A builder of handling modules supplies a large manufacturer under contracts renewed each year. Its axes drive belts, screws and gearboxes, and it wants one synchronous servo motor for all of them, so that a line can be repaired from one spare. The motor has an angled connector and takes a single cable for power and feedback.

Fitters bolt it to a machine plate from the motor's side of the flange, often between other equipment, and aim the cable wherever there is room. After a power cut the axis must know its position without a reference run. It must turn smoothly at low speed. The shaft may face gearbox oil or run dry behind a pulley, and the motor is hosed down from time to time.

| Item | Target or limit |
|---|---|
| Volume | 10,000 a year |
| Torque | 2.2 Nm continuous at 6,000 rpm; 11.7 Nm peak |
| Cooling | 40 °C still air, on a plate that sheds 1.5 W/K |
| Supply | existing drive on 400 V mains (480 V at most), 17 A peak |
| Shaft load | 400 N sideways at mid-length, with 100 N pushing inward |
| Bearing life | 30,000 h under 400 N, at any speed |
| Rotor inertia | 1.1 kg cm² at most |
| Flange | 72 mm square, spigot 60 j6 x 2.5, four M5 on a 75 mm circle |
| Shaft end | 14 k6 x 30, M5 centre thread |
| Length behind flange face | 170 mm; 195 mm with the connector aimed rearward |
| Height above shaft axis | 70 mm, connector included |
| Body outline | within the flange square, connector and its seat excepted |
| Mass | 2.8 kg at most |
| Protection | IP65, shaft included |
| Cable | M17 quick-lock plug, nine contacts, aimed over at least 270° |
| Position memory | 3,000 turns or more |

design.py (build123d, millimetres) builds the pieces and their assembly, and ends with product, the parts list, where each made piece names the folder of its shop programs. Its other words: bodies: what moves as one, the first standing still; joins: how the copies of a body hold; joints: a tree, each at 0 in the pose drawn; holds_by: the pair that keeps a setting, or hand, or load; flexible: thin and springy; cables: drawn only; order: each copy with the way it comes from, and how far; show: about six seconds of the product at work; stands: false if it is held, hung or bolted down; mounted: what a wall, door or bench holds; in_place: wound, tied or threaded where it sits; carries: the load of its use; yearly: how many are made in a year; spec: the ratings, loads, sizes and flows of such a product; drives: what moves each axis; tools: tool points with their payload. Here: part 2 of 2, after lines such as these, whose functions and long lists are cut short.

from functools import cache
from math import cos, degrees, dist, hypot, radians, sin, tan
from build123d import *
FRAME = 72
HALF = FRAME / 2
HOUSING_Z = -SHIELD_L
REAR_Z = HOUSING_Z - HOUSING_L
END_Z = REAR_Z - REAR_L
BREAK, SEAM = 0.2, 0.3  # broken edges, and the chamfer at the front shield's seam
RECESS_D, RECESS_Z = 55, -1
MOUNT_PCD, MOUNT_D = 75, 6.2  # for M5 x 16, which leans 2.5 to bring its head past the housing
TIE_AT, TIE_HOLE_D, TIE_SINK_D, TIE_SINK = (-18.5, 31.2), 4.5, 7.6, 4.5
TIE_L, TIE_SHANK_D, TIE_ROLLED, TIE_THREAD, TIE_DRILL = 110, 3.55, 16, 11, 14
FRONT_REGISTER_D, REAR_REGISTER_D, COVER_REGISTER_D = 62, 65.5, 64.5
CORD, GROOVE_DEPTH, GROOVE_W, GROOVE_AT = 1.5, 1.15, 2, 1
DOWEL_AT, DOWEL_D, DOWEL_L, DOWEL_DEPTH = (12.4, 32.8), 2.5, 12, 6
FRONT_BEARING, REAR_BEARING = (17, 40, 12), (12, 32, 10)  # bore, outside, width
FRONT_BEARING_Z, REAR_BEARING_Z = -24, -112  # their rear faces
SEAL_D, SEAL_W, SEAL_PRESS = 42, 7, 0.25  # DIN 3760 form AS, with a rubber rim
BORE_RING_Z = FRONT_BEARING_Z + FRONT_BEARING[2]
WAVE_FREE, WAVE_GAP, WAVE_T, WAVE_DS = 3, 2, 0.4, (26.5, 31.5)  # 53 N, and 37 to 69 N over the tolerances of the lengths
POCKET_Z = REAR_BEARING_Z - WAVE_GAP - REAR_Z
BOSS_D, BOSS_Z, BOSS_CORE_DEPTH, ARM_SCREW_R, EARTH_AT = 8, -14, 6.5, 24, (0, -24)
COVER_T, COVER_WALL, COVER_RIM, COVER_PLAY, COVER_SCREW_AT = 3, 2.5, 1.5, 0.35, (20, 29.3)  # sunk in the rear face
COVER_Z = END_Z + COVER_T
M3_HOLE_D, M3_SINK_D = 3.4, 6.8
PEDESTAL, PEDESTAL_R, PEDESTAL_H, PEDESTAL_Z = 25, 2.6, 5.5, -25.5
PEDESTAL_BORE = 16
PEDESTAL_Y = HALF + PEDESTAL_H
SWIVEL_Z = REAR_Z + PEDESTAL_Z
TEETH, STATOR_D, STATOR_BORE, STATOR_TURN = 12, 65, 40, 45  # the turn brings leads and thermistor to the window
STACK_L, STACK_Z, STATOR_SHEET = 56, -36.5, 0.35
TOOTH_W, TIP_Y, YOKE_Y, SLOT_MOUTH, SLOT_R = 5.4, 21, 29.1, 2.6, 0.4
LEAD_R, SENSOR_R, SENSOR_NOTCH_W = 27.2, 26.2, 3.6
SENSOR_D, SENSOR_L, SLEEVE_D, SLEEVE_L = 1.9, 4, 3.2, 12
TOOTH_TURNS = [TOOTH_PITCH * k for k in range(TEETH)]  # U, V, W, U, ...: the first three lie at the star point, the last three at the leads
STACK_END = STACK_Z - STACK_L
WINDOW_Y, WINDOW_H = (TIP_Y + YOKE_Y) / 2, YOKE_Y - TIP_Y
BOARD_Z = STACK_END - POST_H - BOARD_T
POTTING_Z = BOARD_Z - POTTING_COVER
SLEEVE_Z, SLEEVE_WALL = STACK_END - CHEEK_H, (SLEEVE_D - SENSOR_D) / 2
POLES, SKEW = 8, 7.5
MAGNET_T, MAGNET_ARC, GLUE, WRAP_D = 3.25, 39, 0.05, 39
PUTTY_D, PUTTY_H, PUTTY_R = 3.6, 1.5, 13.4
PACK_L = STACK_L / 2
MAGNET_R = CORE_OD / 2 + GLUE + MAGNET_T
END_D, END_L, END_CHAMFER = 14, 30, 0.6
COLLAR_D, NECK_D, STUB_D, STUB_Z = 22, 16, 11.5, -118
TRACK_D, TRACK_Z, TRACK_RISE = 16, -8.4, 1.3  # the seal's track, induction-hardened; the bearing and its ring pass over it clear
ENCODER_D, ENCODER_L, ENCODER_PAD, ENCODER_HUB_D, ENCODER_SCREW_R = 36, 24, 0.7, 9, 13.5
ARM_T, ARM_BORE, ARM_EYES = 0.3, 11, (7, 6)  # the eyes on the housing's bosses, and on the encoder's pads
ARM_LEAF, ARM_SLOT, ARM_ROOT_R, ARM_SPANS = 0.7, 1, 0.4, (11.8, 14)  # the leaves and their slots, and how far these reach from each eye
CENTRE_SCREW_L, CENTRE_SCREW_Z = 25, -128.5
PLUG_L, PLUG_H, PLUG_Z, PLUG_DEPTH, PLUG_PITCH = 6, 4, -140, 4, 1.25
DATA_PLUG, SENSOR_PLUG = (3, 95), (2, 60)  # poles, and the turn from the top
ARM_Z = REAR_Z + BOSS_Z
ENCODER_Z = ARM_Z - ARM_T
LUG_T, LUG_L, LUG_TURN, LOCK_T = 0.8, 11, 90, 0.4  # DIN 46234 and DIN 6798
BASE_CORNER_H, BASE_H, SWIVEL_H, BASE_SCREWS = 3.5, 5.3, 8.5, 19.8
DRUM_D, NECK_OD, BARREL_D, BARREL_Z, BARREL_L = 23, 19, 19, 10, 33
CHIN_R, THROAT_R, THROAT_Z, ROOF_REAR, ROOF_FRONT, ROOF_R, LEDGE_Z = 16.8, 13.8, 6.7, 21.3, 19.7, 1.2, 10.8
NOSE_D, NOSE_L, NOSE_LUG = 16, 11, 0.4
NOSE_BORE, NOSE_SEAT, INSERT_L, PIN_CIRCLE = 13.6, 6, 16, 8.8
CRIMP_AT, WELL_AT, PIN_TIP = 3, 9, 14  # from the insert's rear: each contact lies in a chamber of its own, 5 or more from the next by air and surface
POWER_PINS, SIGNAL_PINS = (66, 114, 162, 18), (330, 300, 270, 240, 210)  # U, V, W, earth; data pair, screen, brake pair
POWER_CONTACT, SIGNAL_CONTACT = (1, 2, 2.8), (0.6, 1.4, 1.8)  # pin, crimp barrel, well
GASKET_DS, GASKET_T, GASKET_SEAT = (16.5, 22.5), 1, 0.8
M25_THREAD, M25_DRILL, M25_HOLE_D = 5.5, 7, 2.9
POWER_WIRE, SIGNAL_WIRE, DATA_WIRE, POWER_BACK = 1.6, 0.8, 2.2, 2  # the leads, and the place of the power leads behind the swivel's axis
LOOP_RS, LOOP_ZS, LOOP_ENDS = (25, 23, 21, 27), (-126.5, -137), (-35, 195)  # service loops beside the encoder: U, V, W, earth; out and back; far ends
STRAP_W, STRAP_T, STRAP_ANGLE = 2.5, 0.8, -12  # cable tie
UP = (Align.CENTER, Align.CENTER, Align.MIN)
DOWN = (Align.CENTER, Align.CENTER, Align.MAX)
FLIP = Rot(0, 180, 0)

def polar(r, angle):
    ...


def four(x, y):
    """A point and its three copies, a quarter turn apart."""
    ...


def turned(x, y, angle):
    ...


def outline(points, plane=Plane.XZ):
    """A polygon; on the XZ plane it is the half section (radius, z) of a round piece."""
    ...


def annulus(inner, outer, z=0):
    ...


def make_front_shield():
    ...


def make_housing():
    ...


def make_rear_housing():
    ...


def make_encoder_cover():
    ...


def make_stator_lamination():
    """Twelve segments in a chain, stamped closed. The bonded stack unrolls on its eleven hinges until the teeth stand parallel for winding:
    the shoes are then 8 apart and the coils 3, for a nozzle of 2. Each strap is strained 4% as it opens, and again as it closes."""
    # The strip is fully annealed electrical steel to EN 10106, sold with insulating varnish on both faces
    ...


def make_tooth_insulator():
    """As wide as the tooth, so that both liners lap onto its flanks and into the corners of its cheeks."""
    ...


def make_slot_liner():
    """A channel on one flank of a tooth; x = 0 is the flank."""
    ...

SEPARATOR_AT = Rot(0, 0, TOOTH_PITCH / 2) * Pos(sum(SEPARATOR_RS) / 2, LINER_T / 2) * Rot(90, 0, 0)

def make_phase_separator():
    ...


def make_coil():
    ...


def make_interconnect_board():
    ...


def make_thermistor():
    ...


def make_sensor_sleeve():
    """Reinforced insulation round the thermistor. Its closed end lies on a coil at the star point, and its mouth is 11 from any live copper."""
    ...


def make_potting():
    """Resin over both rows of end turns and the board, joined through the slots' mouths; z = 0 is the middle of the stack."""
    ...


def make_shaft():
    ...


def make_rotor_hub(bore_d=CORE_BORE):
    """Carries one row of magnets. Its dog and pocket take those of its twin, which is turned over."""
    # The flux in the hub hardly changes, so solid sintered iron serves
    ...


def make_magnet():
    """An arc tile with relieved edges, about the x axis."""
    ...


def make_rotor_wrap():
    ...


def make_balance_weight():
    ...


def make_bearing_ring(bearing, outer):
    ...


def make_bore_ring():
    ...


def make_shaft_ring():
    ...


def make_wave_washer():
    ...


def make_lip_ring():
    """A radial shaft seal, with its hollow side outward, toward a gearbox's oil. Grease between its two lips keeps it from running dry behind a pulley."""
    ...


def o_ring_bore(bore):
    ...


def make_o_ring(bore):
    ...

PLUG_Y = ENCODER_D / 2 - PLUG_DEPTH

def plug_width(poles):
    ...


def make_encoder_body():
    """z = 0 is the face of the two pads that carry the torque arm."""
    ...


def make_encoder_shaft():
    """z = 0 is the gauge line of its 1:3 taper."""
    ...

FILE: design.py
def arm_outline():
    """A rectangle whose sides run through the four eyes."""
    with BuildSketch() as sketch:
        RectangleRounded(2 * ARM_SCREW_R + ARM_LEAF, 2 * ENCODER_SCREW_R + ARM_LEAF, 1)
        for r, d, turn in zip((ARM_SCREW_R, ENCODER_SCREW_R), ARM_EYES, (0, 90)):
            with PolarLocations(r, 2, turn):
                Circle(d / 2)
        fillet([v for v in sketch.vertices() if abs(v.X) < ARM_EYES[1] or abs(v.Y) < ARM_EYES[0]], ARM_ROOT_R)
    return sketch.sketch


def arm_slot(r, eye, span):
    """Frees the eye at (0, r) and its two leaves from the plate in the middle."""
    edge = r - ARM_LEAF / 2
    with BuildSketch() as slot:
        with Locations((0, r)):
            Circle(eye / 2 + ARM_SLOT)
        with Locations((0, edge)):
            Rectangle(2 * span, eye, align=(Align.CENTER, Align.MIN), mode=Mode.SUBTRACT)
        with Locations((0, edge - ARM_SLOT / 2)):
            SlotOverall(2 * span, ARM_SLOT)
        with Locations((0, r)):
            Circle(eye / 2, mode=Mode.SUBTRACT)
        fillet([v for v in slot.vertices() if 1 < abs(v.X) < eye], ARM_ROOT_R)
    return slot.sketch


ARM_SLOTS = [(turn + half, *sizes) for turn, *sizes in zip((90, 0), (ARM_SCREW_R, ENCODER_SCREW_R), ARM_EYES, ARM_SPANS) for half in (0, 180)]


def make_torque_arm():
    """A stiff plate hung on two crossed pairs of leaves. Run-out and growth bend the leaves; twist only stretches them.
    Sideways it gives at 125 and 55 N/mm, so 0.03 of run-out and play is 4 N on the encoder and 160 MPa in the leaves; in twist it holds 1400 Nm/rad."""
    with BuildPart() as arm:
        with BuildSketch():
            add(arm_outline())
            for turn, *sizes in ARM_SLOTS:
                add(arm_slot(*sizes), rotation=turn, mode=Mode.SUBTRACT)
            Circle(ARM_BORE / 2, mode=Mode.SUBTRACT)
            with PolarLocations(ARM_SCREW_R, 2):
                Circle(M3_HOLE_D / 2, mode=Mode.SUBTRACT)
            with PolarLocations(ENCODER_SCREW_R, 2, 90):
                Circle(M25_HOLE_D / 2, mode=Mode.SUBTRACT)
        extrude(amount=ARM_T)
    return arm.part


def make_plug(poles):
    with BuildPart() as plug:
        Box(plug_width(poles), PLUG_L, PLUG_H, align=(Align.CENTER, Align.MIN, Align.CENTER))
        latch = [(0, 0), (0, -1), (1.8, -1), (3, -1.4), (3, -1), (PLUG_L, -1), (PLUG_L, -0.6), (0.6, -0.6), (0.6, 0)]  # also its key
        extrude(outline(latch, Plane.YZ.shift_origin((0, 0, -PLUG_H / 2))), amount=1, both=True)
    return plug.part


def make_earth_lug():
    with BuildPart() as lug:
        with BuildSketch():
            Circle(3)
            Rectangle(3, LUG_L - 4, align=(Align.CENTER, Align.MIN))
            Circle(1.6, mode=Mode.SUBTRACT)
        extrude(amount=LUG_T)
        with BuildSketch(Plane.XZ.offset(-LUG_L)):
            with Locations((0, 1.6)):
                Circle(1.55)
                Circle(POWER_WIRE / 2 + 0.1, mode=Mode.SUBTRACT)
        extrude(amount=5)
    return lug.part


def make_lock_washer():
    with BuildPart() as washer:
        with BuildSketch():
            Circle(3)
            Circle(1.6, mode=Mode.SUBTRACT)
            with PolarLocations(3, 9):
                Rectangle(1.4, 0.6, mode=Mode.SUBTRACT)
        extrude(amount=LOCK_T)
    return washer.part


# ------------------------------------------------------------------ Connector

BARREL = Plane((0, 0, BARREL_Z), x_dir=(0, 1, 0), z_dir=(1, 0, 0))
INSERT_X = BARREL_L - NOSE_SEAT


def make_connector_base():
    with BuildPart() as base:
        with BuildSketch():
            RectangleRounded(PEDESTAL, PEDESTAL, PEDESTAL_R)
        extrude(amount=BASE_H)
        chamfer(base.edges().group_by(Axis.Z)[-1], 0.4)
        chamfer(base.edges().group_by(Axis.Z)[0], BREAK)
        with BuildSketch(Plane.XY.offset(BASE_H)):
            Circle(PEDESTAL / 2 + 0.9)
            Rectangle(PEDESTAL - 1, PEDESTAL - 1, mode=Mode.INTERSECT)
        extrude(amount=SWIVEL_H - BASE_H)
        chamfer(base.edges().group_by(Axis.Z)[-1], 0.4)
        with BuildSketch(Plane.XY.offset(BASE_CORNER_H)):
            with PolarLocations(hypot(BASE_SCREWS, BASE_SCREWS) / 2, 4, 45):
                with Locations(Rot(0, 0, -45) * Pos(-2.5, -2.5)):
                    RectangleRounded(8, 8, 2.45, align=Align.MIN)
        extrude(amount=SWIVEL_H, mode=Mode.SUBTRACT)
        with Locations((4, PEDESTAL / 2 + 1.5), (4, -PEDESTAL / 2 - 1.5)):
            Cylinder(2.3, SWIVEL_H, align=UP, mode=Mode.SUBTRACT)
        with GridLocations(BASE_SCREWS, BASE_SCREWS, 2, 2):
            Hole(M25_HOLE_D / 2)
        Hole(PEDESTAL_BORE / 2)
        Cylinder(GASKET_DS[1] / 2 + 0.4, GASKET_SEAT, align=UP, mode=Mode.SUBTRACT)
        with Locations((0, 0, BASE_CORNER_H)):
            Cylinder(NECK_OD / 2 + 0.03, SWIVEL_H, align=UP, mode=Mode.SUBTRACT)
    return base.part


def ridge(x, foot, top, height):
    """A section of the ridge that runs along the top of the barrel."""
    side = [(foot, BARREL_Z + 1), ((foot + top) / 2 + 1.2, height - 3.2), (top, height)]
    return outline([*side, *[(-y, z) for y, z in side[::-1]]], Plane.YZ.offset(x))


def make_connector_elbow():
    r, foot = DRUM_D / 2, SWIVEL_H + 0.1
    with BuildPart() as drum:
        # its flanks run forward and down into the barrel, under a slanted crease
        with BuildSketch():
            Circle(r)
            add(outline([(0, r), (7, r - 0.4), (23, 5.5), (23, -5.5), (7, 0.4 - r), (0, -r)], Plane.XY))
        extrude(amount=ROOF_REAR)
        extrude(outline([(-r - 1, foot), (9, foot), (14, 2.5), (23, 2.5), (-r - 1, ROOF_REAR - 0.2)]), amount=r + 1, both=True, mode=Mode.INTERSECT)
        gable = [(r + 0.4, 0), (r + 0.4, BARREL_Z), (8.6, 16.5), (3, ROOF_REAR)]
        extrude(outline([*gable, *[(-y, z) for y, z in gable[::-1]]], Plane.YZ), amount=BARREL_L, both=True, mode=Mode.INTERSECT)
        # a four-cornered flat on each flank, above a ledge
        with Locations(*[(0, way * (BARREL_D / 2 + 2.1), LEDGE_Z) for way in (-1, 1)]):
            Box(2 * BARREL_L, 4, ROOF_REAR, align=UP, mode=Mode.SUBTRACT)
    with BuildPart() as back:
        loft([ridge(-r - 1, 9.3, 3.6, ROOF_REAR), ridge(BARREL_L - 0.5, 8, 1.6, ROOF_FRONT)], ruled=True)
        with BuildSketch():
            Circle(r - 0.05)
            Rectangle(BARREL_L, DRUM_D, align=(Align.MIN, Align.CENTER))
        extrude(amount=ROOF_REAR + 1, mode=Mode.INTERSECT)
    with BuildPart() as elbow:
        with Locations(BARREL):
            with Locations((0, 0, -5)):
                Cylinder(BARREL_D / 2, BARREL_L + 5, align=UP)
            with Locations((0, 0, BARREL_L)):
                Cylinder(BARREL_D / 2 + 0.3, 0.5, align=DOWN)
        add([drum.part, back.part])
        # the chin slants back, clear of the base as it swivels
        revolve(outline([(0, 0), (CHIN_R + 1, 0), (CHIN_R, BASE_CORNER_H), (THROAT_R, foot), (0, foot)]), Axis.Z, mode=Mode.SUBTRACT)
        extrude(outline([(NECK_OD / 2 - 1, 0), (CHIN_R + 1.2, 0), (THROAT_R, THROAT_Z), (NECK_OD / 2 - 1, foot - 0.1)]), amount=r + 1, both=True, mode=Mode.SUBTRACT)
        with BuildSketch(Plane.XZ):
            with Locations((ROOF_R - r, ROOF_REAR - ROOF_R)):
                Rectangle(2 * ROOF_R, 2 * ROOF_R, align=(Align.MAX, Align.MIN))
                Circle(ROOF_R, mode=Mode.SUBTRACT)
        extrude(amount=r, both=True, mode=Mode.SUBTRACT)
        with Locations((0, 0, BASE_CORNER_H)):
            Cylinder(NECK_OD / 2, foot - BASE_CORNER_H, align=UP)
        # way for the leads
        Cylinder(PEDESTAL_BORE / 2 - 0.5, BARREL_Z + 5, align=UP, mode=Mode.SUBTRACT)
        with BuildSketch(BARREL.offset(-4)):
            Circle(NOSE_D / 2 - 0.2)
            with Locations((0, foot + 1 - BARREL_Z)):
                Rectangle(NOSE_D, NOSE_D, align=(Align.CENTER, Align.MAX), mode=Mode.SUBTRACT)
        extrude(amount=INSERT_X, mode=Mode.SUBTRACT)
        with Locations(BARREL.offset(CHIN_R + 1.5)):
            Cylinder(NOSE_D / 2 - 0.5, BARREL_L, align=UP, mode=Mode.SUBTRACT)
        with Locations(BARREL.offset(INSERT_X)):
            Cylinder(NOSE_D / 2, BARREL_L, align=UP, mode=Mode.SUBTRACT)
    return elbow.part


def make_connector_nose():
    """The plated sleeve with three ramps for the plug's quick-lock nut; z = 0 is the barrel's end."""
    with BuildPart() as ramp:
        extrude(outline([(-3.5, 3.6), (3.5, 0.5), (3.5, NOSE_L - 0.6), (1.5, NOSE_L - 0.6)], Plane.XZ.offset(-NOSE_D)), amount=NOSE_D, dir=(0, -1, 0))
        extrude(annulus(NOSE_BORE, NOSE_D + 2 * NOSE_LUG), amount=NOSE_L, mode=Mode.INTERSECT)
    with BuildPart() as nose:
        extrude(annulus(NOSE_BORE, NOSE_D, -NOSE_SEAT), amount=NOSE_SEAT + NOSE_L)
        chamfer(nose.edges().group_by(Axis.Z)[-1], BREAK)
        with PolarLocations(0, 3):
            add(ramp.part)
    return nose.part


def make_contact_insert():
    with BuildPart() as insert:
        Cylinder(NOSE_BORE / 2, INSERT_L, align=UP)
        chamfer(insert.edges().sort_by(Axis.Z)[0], 0.3)
        for angles, (_, barrel, well) in ((POWER_PINS, POWER_CONTACT), (SIGNAL_PINS, SIGNAL_CONTACT)):
            with Locations(*[(*polar(PIN_CIRCLE / 2, a), INSERT_L) for a in angles]):
                CounterBoreHole(barrel / 2, well / 2, INSERT_L - WELL_AT)
    return insert.part


def make_contact(pin_d, barrel_d):
    with BuildPart() as contact:
        Cylinder(barrel_d / 2, WELL_AT - CRIMP_AT, align=UP)
        Cylinder(pin_d / 2, PIN_TIP - CRIMP_AT, align=UP)
        fillet(contact.edges().sort_by(Axis.Z)[-1], pin_d / 3)
    return contact.part


def make_cable_tie():
    """Holds the four power leads side by side where they leave their loops, 65 before the elbow's bend."""
    row = max(LOOP_RS) - min(LOOP_RS)
    with BuildPart() as tie:
        with BuildSketch():
            SlotCenterToCenter(row, POWER_WIRE + 2 * STRAP_T)
            SlotCenterToCenter(row, POWER_WIRE + 0.05, mode=Mode.SUBTRACT)
        extrude(amount=STRAP_W / 2, both=True)
        with Locations((0, -POWER_WIRE / 2 - 0.1, 0)):
            Box(3.6, 3, STRAP_W + 1.6, align=(Align.CENTER, Align.MAX, Align.CENTER))
    return tie.part


def make_connector_gasket():
    with BuildPart() as gasket:
        extrude(annulus(*GASKET_DS), amount=GASKET_T)
    return gasket.part


# ------------------------------------------------------------------ Screws

HEADS = {"cap": {2.5: (4.5, 2.5, 2), 3: (5.5, 3, 2.5), 4: (7, 4, 3)}, "button": {2.5: (4.7, 1.3, 1.5), 3: (5.7, 1.65, 2)}, "sunk": {3: (6.72, 1.86, 2)}}  # diameter, height, key


def make_screw(kind, d, length):
    head, high, key = HEADS[kind][d]
    tip = [(0, -length), (0.38 * d, -length), (d / 2, 0.12 * d - length)]
    top = {"cap": [(d / 2, 0), (head / 2, 0), (head / 2, 0.9 * high), (head / 2 - 0.1 * high, high), (0, high)],
           "button": [(d / 2, 0), (head / 2, 0), (head / 2, 0.15 * high), (0.46 * head, 0.45 * high), (0.36 * head, 0.8 * high), (0.22 * head, high), (0, high)],
           "sunk": [(d / 2, -high), (head / 2, 0), (0, 0)]}[kind]
    with BuildPart() as screw:
        revolve(outline(tip + top), Axis.Z)
        with BuildSketch(Plane.XY.offset(top[-1][1])):
            RegularPolygon(key / 2, 6, major_radius=False)
        extrude(amount=-0.55 * high, mode=Mode.SUBTRACT)
    return screw.part


def make_dowel():
    with BuildPart() as pin:
        Cylinder(DOWEL_D / 2, DOWEL_L, align=UP)
        chamfer(pin.edges().filter_by(GeomType.CIRCLE), 0.3)
    return pin.part


def make_tie_screw():
    """A socket head M4 longer than the standard's sizes, with its thread rolled up from the shank."""
    with BuildPart() as screw:
        add(make_screw("cap", 4, TIE_L))
        extrude(annulus(TIE_SHANK_D, TIE_HOLE_D), amount=TIE_ROLLED - TIE_L, mode=Mode.SUBTRACT)
    return screw.part


# ------------------------------------------------------------------ Assembly

MOTOR = Location(Plane.YZ.shift_origin((0, 0, HALF)))
CONNECTOR = Pos(SWIVEL_Z, 0, HALF + PEDESTAL_Y)
STATOR_SHEETS = round(STACK_L / STATOR_SHEET)


def at(z, turn=0, x=0, y=0):
    return MOTOR * Rot(0, 0, turn) * Pos(x, y, z)


if __name__ == "__main__":
    stator_sheet, insulator, liner, coil = make_stator_lamination(), make_tooth_insulator(), make_slot_liner(), make_coil()
    separator, hub, magnet, weight, dowel = make_phase_separator(), make_rotor_hub(), make_magnet(), make_balance_weight(), make_dowel()
    power_contact, signal_contact = make_contact(*POWER_CONTACT[:2]), make_contact(*SIGNAL_CONTACT[:2])
    tie_screw, cover_screw, arm_screw = make_tie_screw(), make_screw("sunk", 3, 10), make_screw("cap", 3, 6)
    pad_screw, base_screw = make_screw("button", 2.5, 5), make_screw("button", 2.5, 8)
    middle, groove, teeth = STACK_Z - STACK_L / 2, GROOVE_AT + GROOVE_W / 2, [STATOR_TURN + turn for turn in TOOTH_TURNS]
    earth = at(ARM_Z, 0, *EARTH_AT) * Rot(0, 0, LUG_TURN) * FLIP
    insert = CONNECTOR * Location(BARREL.offset(INSERT_X))
    assembly = Compound(children=[
        at(0) * make_front_shield(),  # Front shield-1
        at(HOUSING_Z) * make_housing(),  # Housing-1
        at(REAR_Z) * make_rear_housing(),  # Rear housing-1
        at(COVER_Z) * make_encoder_cover(),  # Encoder cover-1
        *[at(z, 0, *DOWEL_AT) * dowel for z in (HOUSING_Z + DOWEL_DEPTH - DOWEL_L, REAR_Z - DOWEL_DEPTH)],  # Dowel
        *[at(STACK_Z - STATOR_SHEET * (k + 1), STATOR_TURN) * stator_sheet for k in range(STATOR_SHEETS)],  # Stator lamination
        *[at(z, turn, y=WINDOW_Y) * side * insulator for z, side in ((STACK_Z, Rot()), (STACK_END, FLIP)) for turn in teeth],  # Tooth insulator
        *[at(middle, turn, y=WINDOW_Y) * side * Pos(TOOTH_W / 2, 0) * liner for side in (Rot(), FLIP) for turn in teeth],  # Slot liner
        *[at(middle, turn, y=WINDOW_Y) * coil for turn in teeth],  # Coil
        *[at(middle, turn) * SEPARATOR_AT * separator for turn in teeth],  # Phase separator
        at(BOARD_Z, STATOR_TURN) * make_interconnect_board(),  # Interconnect board-1
        at(SLEEVE_Z, STATOR_TURN, y=SENSOR_R) * make_sensor_sleeve(),  # Sensor sleeve-1
        at(SLEEVE_Z - SLEEVE_WALL - SENSOR_L, STATOR_TURN, y=SENSOR_R) * make_thermistor(),  # Thermistor-1
        at(middle, STATOR_TURN) * make_potting(),  # Potting-1
        at(0) * make_shaft(),  # Shaft-1
        at(STACK_Z) * Rot(180, 0, 0) * hub,  # Rotor hub-1
        at(STACK_END, -SKEW) * hub,  # Rotor hub-2
        *[at(STACK_Z - PACK_L * (row + 1), k * 360 / POLES - SKEW * row) * magnet for row in range(2) for k in range(POLES)],  # Magnet
        at(STACK_END) * make_rotor_wrap(),  # Rotor wrap-1
        at(STACK_Z, y=PUTTY_R) * weight,  # Balance weight-1
        at(STACK_END, y=-PUTTY_R) * FLIP * weight,  # Balance weight-2
        at(FRONT_BEARING_Z) * make_bearing_ring(FRONT_BEARING, True),  # Front bearing outer ring-1
        at(FRONT_BEARING_Z) * make_bearing_ring(FRONT_BEARING, False),  # Front bearing inner ring-1
        at(REAR_BEARING_Z) * make_bearing_ring(REAR_BEARING, True),  # Rear bearing outer ring-1
        at(REAR_BEARING_Z) * make_bearing_ring(REAR_BEARING, False),  # Rear bearing inner ring-1
        at(BORE_RING_Z) * make_bore_ring(),  # Bore retaining ring-1
        at(BORE_RING_Z) * make_shaft_ring(),  # Shaft retaining ring-1
        at(REAR_Z + POCKET_Z) * make_wave_washer(),  # Wave washer-1
        at(RECESS_Z - SEAL_W) * make_lip_ring(),  # Shaft seal-1
        at(HOUSING_Z - groove) * make_o_ring(FRONT_REGISTER_D),  # Front O-ring-1
        at(REAR_Z + groove) * make_o_ring(REAR_REGISTER_D),  # Rear O-ring-1
        at(COVER_Z + groove) * make_o_ring(COVER_REGISTER_D),  # Cover O-ring-1
        *[at(-TIE_SINK, 0, x, y) * tie_screw for x, y in four(*TIE_AT)],  # Tie screw
        *[at(END_Z + 0.04, 0, x, y) * FLIP * cover_screw for x, y in four(*COVER_SCREW_AT)],  # Cover screw
        at(ENCODER_Z) * make_encoder_body(),  # Encoder body-1
        at(STUB_Z) * make_encoder_shaft(),  # Encoder shaft-1
        at(CENTRE_SCREW_Z) * FLIP * make_screw("cap", 3, CENTRE_SCREW_L),  # Encoder centre screw-1
        at(ENCODER_Z) * make_torque_arm(),  # Torque arm-1
        *[at(ARM_Z, turn, y=ENCODER_SCREW_R) * pad_screw for turn in (0, 180)],  # Encoder screw
        *[at(ENCODER_Z, turn, x=ARM_SCREW_R) * FLIP * arm_screw for turn in (0, 180)],  # Arm screw
        at(PLUG_Z, DATA_PLUG[1], y=PLUG_Y) * make_plug(DATA_PLUG[0]),  # Encoder plug-1
        at(PLUG_Z, SENSOR_PLUG[1], y=PLUG_Y) * make_plug(SENSOR_PLUG[0]),  # Sensor plug-1
        earth * make_lock_washer(),  # Earth washer-1
        earth * Pos(0, 0, LOCK_T) * make_earth_lug(),  # Earth lug-1
        earth * Pos(0, 0, LOCK_T + LUG_T) * arm_screw,  # Earth screw-1
        at(LOOP_ZS[1], STRAP_ANGLE, x=sum(LOOP_RS) / 4) * Rot(90, 0, 0) * make_cable_tie(),  # Cable tie-1
        CONNECTOR * Pos(0, 0, (GASKET_SEAT - GASKET_T) / 2) * make_connector_gasket(),  # Connector gasket-1
        CONNECTOR * make_connector_base(),  # Connector base-1
        CONNECTOR * make_connector_elbow(),  # Connector elbow-1
        CONNECTOR * Location(BARREL.offset(BARREL_L)) * make_connector_nose(),  # Connector nose-1
        insert * make_contact_insert(),  # Contact insert-1
        *[insert * Pos(*polar(PIN_CIRCLE / 2, a), CRIMP_AT) * power_contact for a in POWER_PINS],  # Power contact
        *[insert * Pos(*polar(PIN_CIRCLE / 2, a), CRIMP_AT) * signal_contact for a in SIGNAL_PINS],  # Signal contact
        *[CONNECTOR * Pos(x, y, BASE_CORNER_H) * base_screw for x, y in four(BASE_SCREWS / 2, BASE_SCREWS / 2)],  # Connector screw
    ])


# ------------------------------------------------------------------ Product


def world(x, y, z):
    """A point of the motor's frame, as the product stands."""
    return [z, x, y + HALF]


def copies(name, last, first=1):
    return [f"{name}-{k}" for k in range(first, last + 1)]


def chain(names, how):
    return [[a, b, how] for a, b in zip(names, names[1:])]


def put(names, way, travel):
    return {"put": [names] if isinstance(names, str) else names, "from": way, "travel": travel}


def tapped(d, pitch, start, end):
    return {"male": False, "d": d, "pitch": pitch, "from": list(start), "to": list(end)}


FRONT, REAR, ABOVE, BELOW = [1, 0, 0], [-1, 0, 0], [0, 0, 1], [0, 0, -1]
PAINT = "#2f3437 paint"
ENCODER = "multiturn absolute encoder, 36 mm, 24 bit x 4096 turns, two-wire, 7 to 12 V 0.15 A, 1:3 taper shaft"
RECEPTACLE = "M17 quick-lock angled rotatable receptacle, 9 contacts, 630 V 14 A"
STATOR_STACK, HUBS, SEPARATORS = copies("Stator lamination", STATOR_SHEETS), copies("Rotor hub", 2), copies("Phase separator", TEETH)
COILS, MAGNETS = copies("Coil", TEETH), copies("Magnet", 2 * POLES)
CONTACTS = copies("Power contact", len(POWER_PINS)) + copies("Signal contact", len(SIGNAL_PINS))


def radial(turn):
    """Outward along the motor's y axis, once that is turned."""
    return [0, *polar(1, turn + 90)]


def on_stator(r, angle, z, way):
    """A point of a lead, by radius and angle about the shaft; way is (outward, anticlockwise, forward)."""
    return ["stator", world(*polar(r, angle), z), [way[2], *turned(*way[:2], angle)]]


def in_elbow(across, height, ahead, way=FRONT):
    """A point of a lead that swivels with the elbow; height counts from the barrel's axis, and ahead from the swivel's."""
    return ["connector", world(across, PEDESTAL_Y + BARREL_Z + height, SWIVEL_Z + ahead), way]


def to_contact(pin):
    """Into the contact's chamber from behind."""
    return [in_elbow(*polar(PIN_CIRCLE / 2, pin), INSERT_X + depth) for depth in (0, CRIMP_AT)]


AFT, OUT, IN, LEFT, RIGHT = (0, 0, -1), (1, 0, 0), (-1, 0, 0), (0, 1, 0), (0, -1, 0)


def power_lead(k, start, far, colour):
    """From its start to the far end of its loop, back behind itself to the top, up the pedestal and through the elbow.
    The loop holds 65 or more to spare: enough to crimp the contact outside the nose, and for the elbow's whole swing."""
    r, (out, back), (across, height) = LOOP_RS[k], LOOP_ZS, polar(PIN_CIRCLE / 2, POWER_PINS[k])
    bend, top = degrees((out - back) / 2 / r), 90 - degrees((across + 6) / r)
    way = [on_stator(r, far + bend, out, RIGHT), on_stator(r, far, (out + back) / 2, AFT), on_stator(r, far + bend, back, LEFT)]
    way += [on_stator(r, angle, back, LEFT) for angle in (*range(round(far + 2 * bend) - 360 * (far > 0) + 20, STRAP_ANGLE - 20, 40), STRAP_ANGLE, 25, top)]
    way += [["stator", world(across, r + 6, back + 1.2), [0.35, 0, 1]], ["stator", world(across, PEDESTAL_Y - 1, SWIVEL_Z - POWER_BACK), ABOVE],
            in_elbow(across, height - 6, -POWER_BACK, ABOVE), in_elbow(across, height, 6 - POWER_BACK)]
    return {"d": POWER_WIRE, "finish": colour, "through": [*start, *way, *to_contact(POWER_PINS[k])]}


def phase_lead(k, colour):
    """Out of the resin, which grips it, through the window, and past the torque arm."""
    angle, r, out = 90 + STATOR_TURN + TOOTH_TURNS[k - 3] - 360, LOOP_RS[k], LOOP_ZS[0]
    start = [on_stator(LEAD_R, angle, z, AFT) for z in (BOARD_Z, POTTING_Z, REAR_Z - 2)] + [on_stator(r, angle, out + 6, AFT)]
    start += [on_stator(r, a, out, RIGHT) for a in range(round(angle - degrees(6 / r)), 0, -35)]
    return power_lead(k, start, LOOP_ENDS[0], colour)


def earth_lead():
    """The longest of the four, so that it is the last to be pulled."""
    along = polar(1, 90 + LUG_TURN)
    crimp = [p + (LUG_L - 1) * u for p, u in zip(EARTH_AT, along)]
    return power_lead(3, [["stator", world(*crimp, ARM_Z - LOCK_T - 1.6), [0, *along]]], LOOP_ENDS[1], "#9acd32 plastic")


def data_cable():
    """A twisted pair in a screen and a 600 V jacket, on the side of the encoder away from the power leads; its screen ends on the third signal contact."""
    angle, r, ahead = 90 + DATA_PLUG[1], 28, 2.5
    way = [on_stator(PLUG_Y + PLUG_L, angle, PLUG_Z, OUT), on_stator(r, angle - 19, PLUG_Z + 1, (0, -1, 0.2)), on_stator(r, 135, SWIVEL_Z - 1, (0, -1, 0.3)),
           on_stator(r - 1, 107, SWIVEL_Z + ahead, RIGHT), ["stator", world(0, HALF - 1, SWIVEL_Z + ahead), ABOVE], in_elbow(0, -5.5, ahead, ABOVE), in_elbow(0, 1.2, ahead + 6.7),
           in_elbow(0, 1, CHIN_R)]
    return {"d": DATA_WIRE, "finish": "grey plastic", "through": way}


def data_end(k, colour):
    """Past the end of the jacket."""
    return {"d": SIGNAL_WIRE, "finish": colour, "through": [in_elbow(0.8 - 0.8 * k, 1, CHIN_R), *to_contact(SIGNAL_PINS[k])]}


def sensor_lead(side):
    """Out of the sleeve, past the torque arm and down into a plug of its own."""
    angle, socket, apart = 90 + STATOR_TURN, 90 + SENSOR_PLUG[1], side * degrees(PLUG_PITCH / 2 / (PLUG_Y + PLUG_L))
    way = [on_stator(SENSOR_R, angle + side, z, AFT) for z in (SLEEVE_Z - SLEEVE_WALL - SENSOR_L, SLEEVE_Z - SLEEVE_L, ARM_Z)]
    way += [on_stator(PLUG_Y + PLUG_L + 3, socket + apart, PLUG_Z + 3, AFT), on_stator(PLUG_Y + PLUG_L, socket + apart, PLUG_Z, IN)]
    return {"d": SIGNAL_WIRE, "finish": "white plastic", "through": way}


product = {
    "name": "Synchronous servo motor, 72 mm flange, 2.2 Nm",
    "yearly": 10000,
    "pieces": {
        "Front shield": {"folder": "front_shield", "material": "aluminium A380", "finish": PAINT},
        "Housing": {"folder": "housing", "material": "aluminium 6063-T6", "finish": PAINT},
        "Rear housing": {"folder": "rear_housing", "material": "aluminium A380", "finish": PAINT},
        "Encoder cover": {"folder": "encoder_cover", "material": "aluminium A380", "finish": PAINT},
        "Dowel": {"bought": f"ISO2338 {DOWEL_D}x{DOWEL_L}"},
        "Stator lamination": {"folder": "stator_lamination", "material": "electrical steel M270-35A", "finish": "steel"},
        "Tooth insulator": {"folder": "tooth_insulator", "material": "PPS-GF40 V0", "finish": "#e8e2d0 plastic"},
        "Slot liner": {"folder": "slot_liner", "material": "PEN", "finish": "white plastic", "flexible": True},
        "Phase separator": {"folder": "phase_separator", "material": "PEN", "finish": "white plastic", "flexible": True},
        "Coil": {"folder": "coil", "material": "copper", "finish": "copper", "flexible": True},

        "Interconnect board": {"folder": "interconnect_board", "material": "FR4 laminate, heat-resistant grade FR-5", "finish": "green plastic"},
        "Thermistor": {"bought": "silicon thermistor KTY84-130 with insulated leads, 2 mA", "finish": "black plastic", "material": "glass", "grams": 0.03},
        "Sensor sleeve": {"bought": "three-ply aramid and polyester sensor cap 3.2 x 12, class F, tested at 4 kV", "finish": "white plastic", "material": "PET", "grams": 0.09},
        "Potting": {"bought": "epoxy potting resin, class F", "finish": "#d9d2c0 plastic", "material": "epoxy resin", "grams": 40},
        "Shaft": {"folder": "shaft", "material": "alloy steel 42CrMo4", "finish": "steel"},
        "Rotor hub": {"folder": "rotor_hub", "material": "sintered steel", "finish": "steel"},
        "Magnet": {"bought": f"NdFeB arc magnet N42SH, R{MAGNET_R:g} x {MAGNET_T} x {PACK_L:g}, nickel-plated", "finish": "nickel", "material": "NdFeB", "grams": 8.1},
        "Rotor wrap": {"bought": "glass-fibre banding tape, epoxy-impregnated", "finish": "#b8a860 plastic", "material": "glass fibre", "grams": 3},
        "Balance weight": {"bought": "epoxy balancing putty", "finish": "#c0392b plastic", "material": "epoxy resin", "grams": 0.03},
        "Front bearing outer ring": {"bought": "BEARING 6203"},
        "Front bearing inner ring": {"bought": "BEARING 6203"},
        "Rear bearing outer ring": {"bought": "BEARING 6201"},
        "Rear bearing inner ring": {"bought": "BEARING 6201"},
        "Bore retaining ring": {"bought": "bevelled retaining ring for a bore, type JB 40 x 1.75", "finish": "blackened steel", "material": "spring steel", "grams": 5, "flexible": True},
        "Shaft retaining ring": {"bought": "retaining ring DIN 471 17 x 1", "finish": "blackened steel", "material": "spring steel", "grams": 0.9, "flexible": True},
        "Wave washer": {"bought": f"wave spring washer {WAVE_DS[1]} x {WAVE_DS[0]} x {WAVE_T} for a 6201, {WAVE_FREE} high when free, 53 N at {WAVE_GAP}", "finish": "blackened steel", "material": "spring steel", "grams": 0.7, "flexible": True},
        "Shaft seal": {"bought": f"radial shaft seal DIN 3760 AS {TRACK_D} x {SEAL_D} x {SEAL_W} FKM, greased", "finish": "#7d4234 rubber", "material": "rubber FKM", "grams": 10},
        "Front O-ring": {"bought": f"ORING {o_ring_bore(FRONT_REGISTER_D):g}x{CORD}", "material": "rubber FKM"},
        "Rear O-ring": {"bought": f"ORING {o_ring_bore(REAR_REGISTER_D):g}x{CORD}", "material": "rubber FKM"},
        "Cover O-ring": {"bought": f"ORING {o_ring_bore(COVER_REGISTER_D):g}x{CORD}", "material": "rubber FKM"},
        "Tie screw": {"folder": "tie_screw", "material": "bolt steel 23MnB4", "finish": "zinc steel",
                      "threads": [{"male": True, "d": 4, "pitch": 0.7, "from": [0, 0, TIE_ROLLED - TIE_L], "to": [0, 0, -TIE_L]}]},
        "Cover screw": {"bought": "ISO10642 M3x10"},
        "Encoder body": {"bought": ENCODER, "finish": "aluminium", "material": "aluminium", "grams": 60,
                         "threads": [tapped(2.5, 0.45, (0, y, 0), (0, y, -M25_THREAD)) for y in (ENCODER_SCREW_R, -ENCODER_SCREW_R)]},
        "Encoder shaft": {"bought": ENCODER, "finish": "steel", "material": "stainless steel", "grams": 11},
        "Encoder centre screw": {"bought": f"ISO4762 M3x{CENTRE_SCREW_L}"},
        "Torque arm": {"folder": "torque_arm", "material": "stainless spring steel 301", "finish": "stainless steel"},
        "Encoder screw": {"bought": "ISO7380 M2.5x5"},
        "Arm screw": {"bought": "ISO4762 M3x6"},
        "Encoder plug": {"bought": "keyed latching plug, 3 poles, 1.25 mm, 50 V 1 A", "finish": "white plastic", "material": "PA6", "grams": 0.16},
        "Sensor plug": {"bought": "keyed latching plug, 2 poles, 1.25 mm, 50 V 1 A", "finish": "white plastic", "material": "PA6", "grams": 0.13},
        "Earth washer": {"bought": "serrated lock washer DIN 6798 A 3.2", "finish": "zinc steel", "material": "spring steel", "grams": 0.06},
        "Earth lug": {"bought": "crimp ring terminal DIN 46234 3-1 for the earth lead", "finish": "tin", "material": "copper", "grams": 0.4},
        "Earth screw": {"bought": "ISO4762 M3x6"},
        "Cable tie": {"bought": "cable tie 2.5 x 100, heat-stabilised", "finish": "white plastic", "material": "PA6", "grams": 0.1, "flexible": True},
        "Connector gasket": {"folder": "connector_gasket", "material": "rubber FKM", "finish": "black rubber"},
        "Connector base": {"bought": RECEPTACLE, "finish": PAINT, "material": "zinc", "grams": 15},
        "Connector elbow": {"bought": RECEPTACLE, "finish": PAINT, "material": "zinc", "grams": 36},
        "Connector nose": {"bought": RECEPTACLE, "finish": "#c9c3a0 metal", "material": "brass", "grams": 8},
        "Contact insert": {"bought": RECEPTACLE, "finish": "black plastic", "material": "PBT-GF30 V0", "grams": 3},
        "Power contact": {"bought": "crimp pin contact 1 mm, 630 V 14 A (20 A for 10 s)", "finish": "gold", "material": "brass", "grams": 0.2},
        "Signal contact": {"bought": "crimp pin contact 0.6 mm, 63 V 3.6 A", "finish": "gold", "material": "brass", "grams": 0.09},
        "Connector screw": {"bought": "ISO7380 M2.5x8", "finish": PAINT},
    },
    "bodies": {
        "stator": ["Front shield-1"],
        "rotor": ["Shaft-1", *HUBS, *MAGNETS, "Rotor wrap-1", *copies("Balance weight", 2), "Front bearing inner ring-1", "Rear bearing inner ring-1",
                  "Shaft retaining ring-1", "Encoder shaft-1", "Encoder centre screw-1"],
        "connector": ["Connector elbow-1", "Connector nose-1", "Contact insert-1", *CONTACTS],
    },
    "joins": [
        *chain(STATOR_STACK, "glue"),  # by dots of adhesive, as they are stacked
        *[[sheet, "Housing-1", "press"] for sheet in STATOR_STACK],  # shrink fit
        *[[coil_name, "Interconnect board-1", "solder"] for coil_name in COILS],
        *[[name, "Potting-1", "glue"] for name in ("Housing-1", "Sensor sleeve-1", "Interconnect board-1", *copies("Tooth insulator", 2 * TEETH), *SEPARATORS)],
        ["Sensor sleeve-1", "Thermistor-1", "glue"],  # sealed in with resin
        ["Dowel-1", "Front shield-1", "press"], ["Dowel-2", "Rear housing-1", "press"],
        *[[name, "Shaft-1", "press"] for name in HUBS],  # up to the collar; each holds 100 Nm
        *[[name, HUBS[k // POLES], "glue"] for k, name in enumerate(MAGNETS)],
        *[["Rotor wrap-1", name, "glue"] for name in MAGNETS],
        ["Balance weight-1", HUBS[0], "glue"], ["Balance weight-2", HUBS[1], "glue"],
        ["Front bearing inner ring-1", "Shaft-1", "press"], ["Rear bearing inner ring-1", "Shaft-1", "press"],
        ["Shaft seal-1", "Front shield-1", "press"],
        ["Bore retaining ring-1", "Front shield-1", "snap"], ["Shaft retaining ring-1", "Shaft-1", "snap"],
        ["Encoder plug-1", "Encoder body-1", "snap"], ["Sensor plug-1", "Encoder body-1", "snap"],
        *[[name, "Contact insert-1", "press"] for name in CONTACTS],  # they latch behind spring clips inside the insert
    ],
    "joints": [
        {"name": "shaft", "type": "hinge", "on": "stator", "moves": "rotor", "at": world(0, 0, FRONT_BEARING_Z + FRONT_BEARING[2] / 2), "axis": FRONT},
        {"name": "connector swivel", "type": "hinge", "on": "stator", "moves": "connector", "at": world(0, PEDESTAL_Y + SWIVEL_H, SWIVEL_Z), "axis": ABOVE,
         "range": [-150, 180], "holds_by": ["Connector base-1", "Connector elbow-1"]},  # by the unit's own friction, seal and stops
    ],
    "drives": [{"joint": "shaft", "by": ["Coil-1", "Magnet-1"], "rated": 2.2, "peak": 11.7, "speed": 36000, "brake": False}],  # all coils and all magnets
    # The front bearing lasts 30,000 hours under 400 N at mid-shaft up to 3300 rpm, and under 325 N at 6000 rpm.
    "tools": [{"on": "Shaft-1", "at": world(0, 0, END_L / 2), "payload_kg": 40}],
    # Supply: one hybrid cable from a drive in its own cabinet; its stop button brakes the shaft and then removes torque.
    #   Phases U, V, W: 400 V (480 V at most), 2.95 A at standstill, 17 A peak; power contacts 1 to 3, 0.75 mm2 leads, interconnect board, twelve coils in star.
    #   Earth: power contact 4, 0.75 mm2 lead, ring lug under its own screw in the rear housing; bare joint faces and screws bond the other shells to it.
    #   Encoder: 7 to 12 V, 0.15 A from the drive, on the same pair as its data; signal contacts 1 and 2 and the screen on 3, to the encoder plug's three poles.
    #   Thermistor: 2 mA from the encoder, by the sensor plug. No brake and no fan: signal contacts 4 and 5 are for the brake option.
    "cables": [
        *[phase_lead(k, colour) for k, colour in enumerate(("red plastic", "black plastic", "blue plastic"))],
        earth_lead(),
        data_cable(), *[data_end(k, colour) for k, colour in enumerate(("white plastic", "green plastic", "black plastic"))],
        sensor_lead(-1), sensor_lead(1),
    ],
    "order": [
        {"group": "stator", "steps": [
            {"put": STATOR_STACK[:1]},
            *[put(sheet, REAR, 5) for sheet in STATOR_STACK[1:]],
            put(copies("Slot liner", 2 * TEETH), REAR, 65),
            put(copies("Tooth insulator", TEETH), FRONT, 10),
            put(copies("Tooth insulator", 2 * TEETH, TEETH + 1), REAR, 10),
            *[{"put": [name], "in_place": "wound"} for name in COILS],
            put(SEPARATORS, REAR, 75),
            put("Interconnect board-1", REAR, 10),  # its three leads are soldered and inspected beforehand
        ]},
        {"group": "sensor", "steps": [{"put": ["Thermistor-1"]}, put("Sensor sleeve-1", FRONT, 15)]},
        {"group": "rotor", "steps": [
            {"put": ["Shaft-1"]},
            *[put(name, REAR, 90) for name in HUBS],
            *[put(name, radial(k * 360 / POLES - SKEW * (k // POLES) - 90), 10) for k, name in enumerate(MAGNETS)],
            {"put": ["Rotor wrap-1"], "in_place": "wound"},
            put("Balance weight-1", FRONT, 10), put("Balance weight-2", REAR, 10),
            put(["Rear bearing outer ring-1", "Rear bearing inner ring-1"], REAR, 20),
        ]},
        {"group": "front end", "steps": [
            {"put": ["Front shield-1"]},
            put("Dowel-1", REAR, 15),
            put(["Front bearing outer ring-1", "Front bearing inner ring-1"], FRONT, 30),
            put("Bore retaining ring-1", FRONT, 20),
            put("Front O-ring-1", REAR, 10),
            put("@rotor", REAR, 60),
            put("Shaft retaining ring-1", FRONT, 50),
            put("Shaft seal-1", FRONT, 45),
        ]},
        {"group": "rear end", "steps": [{"put": ["Rear housing-1"]}, put("Dowel-2", FRONT, 15), put("Wave washer-1", FRONT, 15), put("Rear O-ring-1", FRONT, 10)]},
        {"group": "encoder", "steps": [{"put": ["Encoder body-1", "Encoder shaft-1"]}, put("Torque arm-1", FRONT, 15), put(copies("Encoder screw", 2), FRONT, 10)]},
        {"group": "insert", "steps": [{"put": ["Contact insert-1"]}, put(CONTACTS, REAR, 20)]},
        {"group": "cover", "steps": [{"put": ["Encoder cover-1"]}, put("Cover O-ring-1", FRONT, 10)]},
        {"put": ["Housing-1"]},
        put("@stator", REAR, 85),  # on a mandrel that keys in the slots' mouths and in the housing's dowel hole
        put("@sensor", REAR, 20),
        {"put": ["Potting-1"], "in_place": "poured"},
        put("@front end", FRONT, 100),
        put("@rear end", REAR, 25),
        put(copies("Tie screw", 4), FRONT, 120),  # 2 kN each: the joint faces then hold 42 Nm
        put("Earth washer-1", REAR, 40), put("Earth lug-1", REAR, 40), put("Earth screw-1", REAR, 45),
        put("@encoder", REAR, 45),
        put("Encoder centre screw-1", REAR, 50),
        put(copies("Arm screw", 2), REAR, 40),
        put("Connector gasket-1", ABOVE, 10),
        put("Connector base-1", ABOVE, 15),
        put(copies("Connector screw", 4), ABOVE, 20),
        put(["Connector elbow-1", "Connector nose-1"], ABOVE, 25),
        put("@insert", FRONT, 25),  # the leads are drawn out through the nose, crimped, latched in from behind, and pushed back into their loops
        {"put": ["Cable tie-1"], "in_place": "tied"},
        *[{"put": [name], "path": [[6 * u for u in radial(turn)], [-20, 0, 0]]} for name, (_, turn) in (("Encoder plug-1", DATA_PLUG), ("Sensor plug-1", SENSOR_PLUG))],
        put("@cover", REAR, 10),
        put(copies("Cover screw", 4), REAR, 15),
    ],
    "show": [
        {"move": {"connector swivel": 180}, "seconds": 1.2},
        {"move": {"shaft": 1080}, "seconds": 1.8},
        {"move": {"shaft": 360}, "seconds": 1.2},
        {"move": {"shaft": 450}, "seconds": 0.5},
        {"move": {"shaft": 0, "connector swivel": 0}, "seconds": 1.3},
    ],
    "carries": [{"on": ["Shaft-1"], "newtons": 400}],
    "stands": False,
    "mounted": ["Front shield-1"],
    "spec": {
        "size": [END_L - END_Z, FRAME, HALF + PEDESTAL_Y + ROOF_REAR],
        "grams": 2400,
        "volts": 400,
        "watts": 1380,
        "ip": 65,
        "mates": [["Front shield-1", f"PCD {MOUNT_PCD}"], ["Shaft-1", "M5"]],
        "loads": [{"on": "Shaft-1", "newtons": 400, "way": BELOW, "at": world(0, 0, END_L / 2)}, {"on": "Shaft-1", "newtons": 100, "way": REAR, "at": world(0, 0, END_L)},
                  {"joint": "shaft", "newton_metres": 11.7}],
    },
}
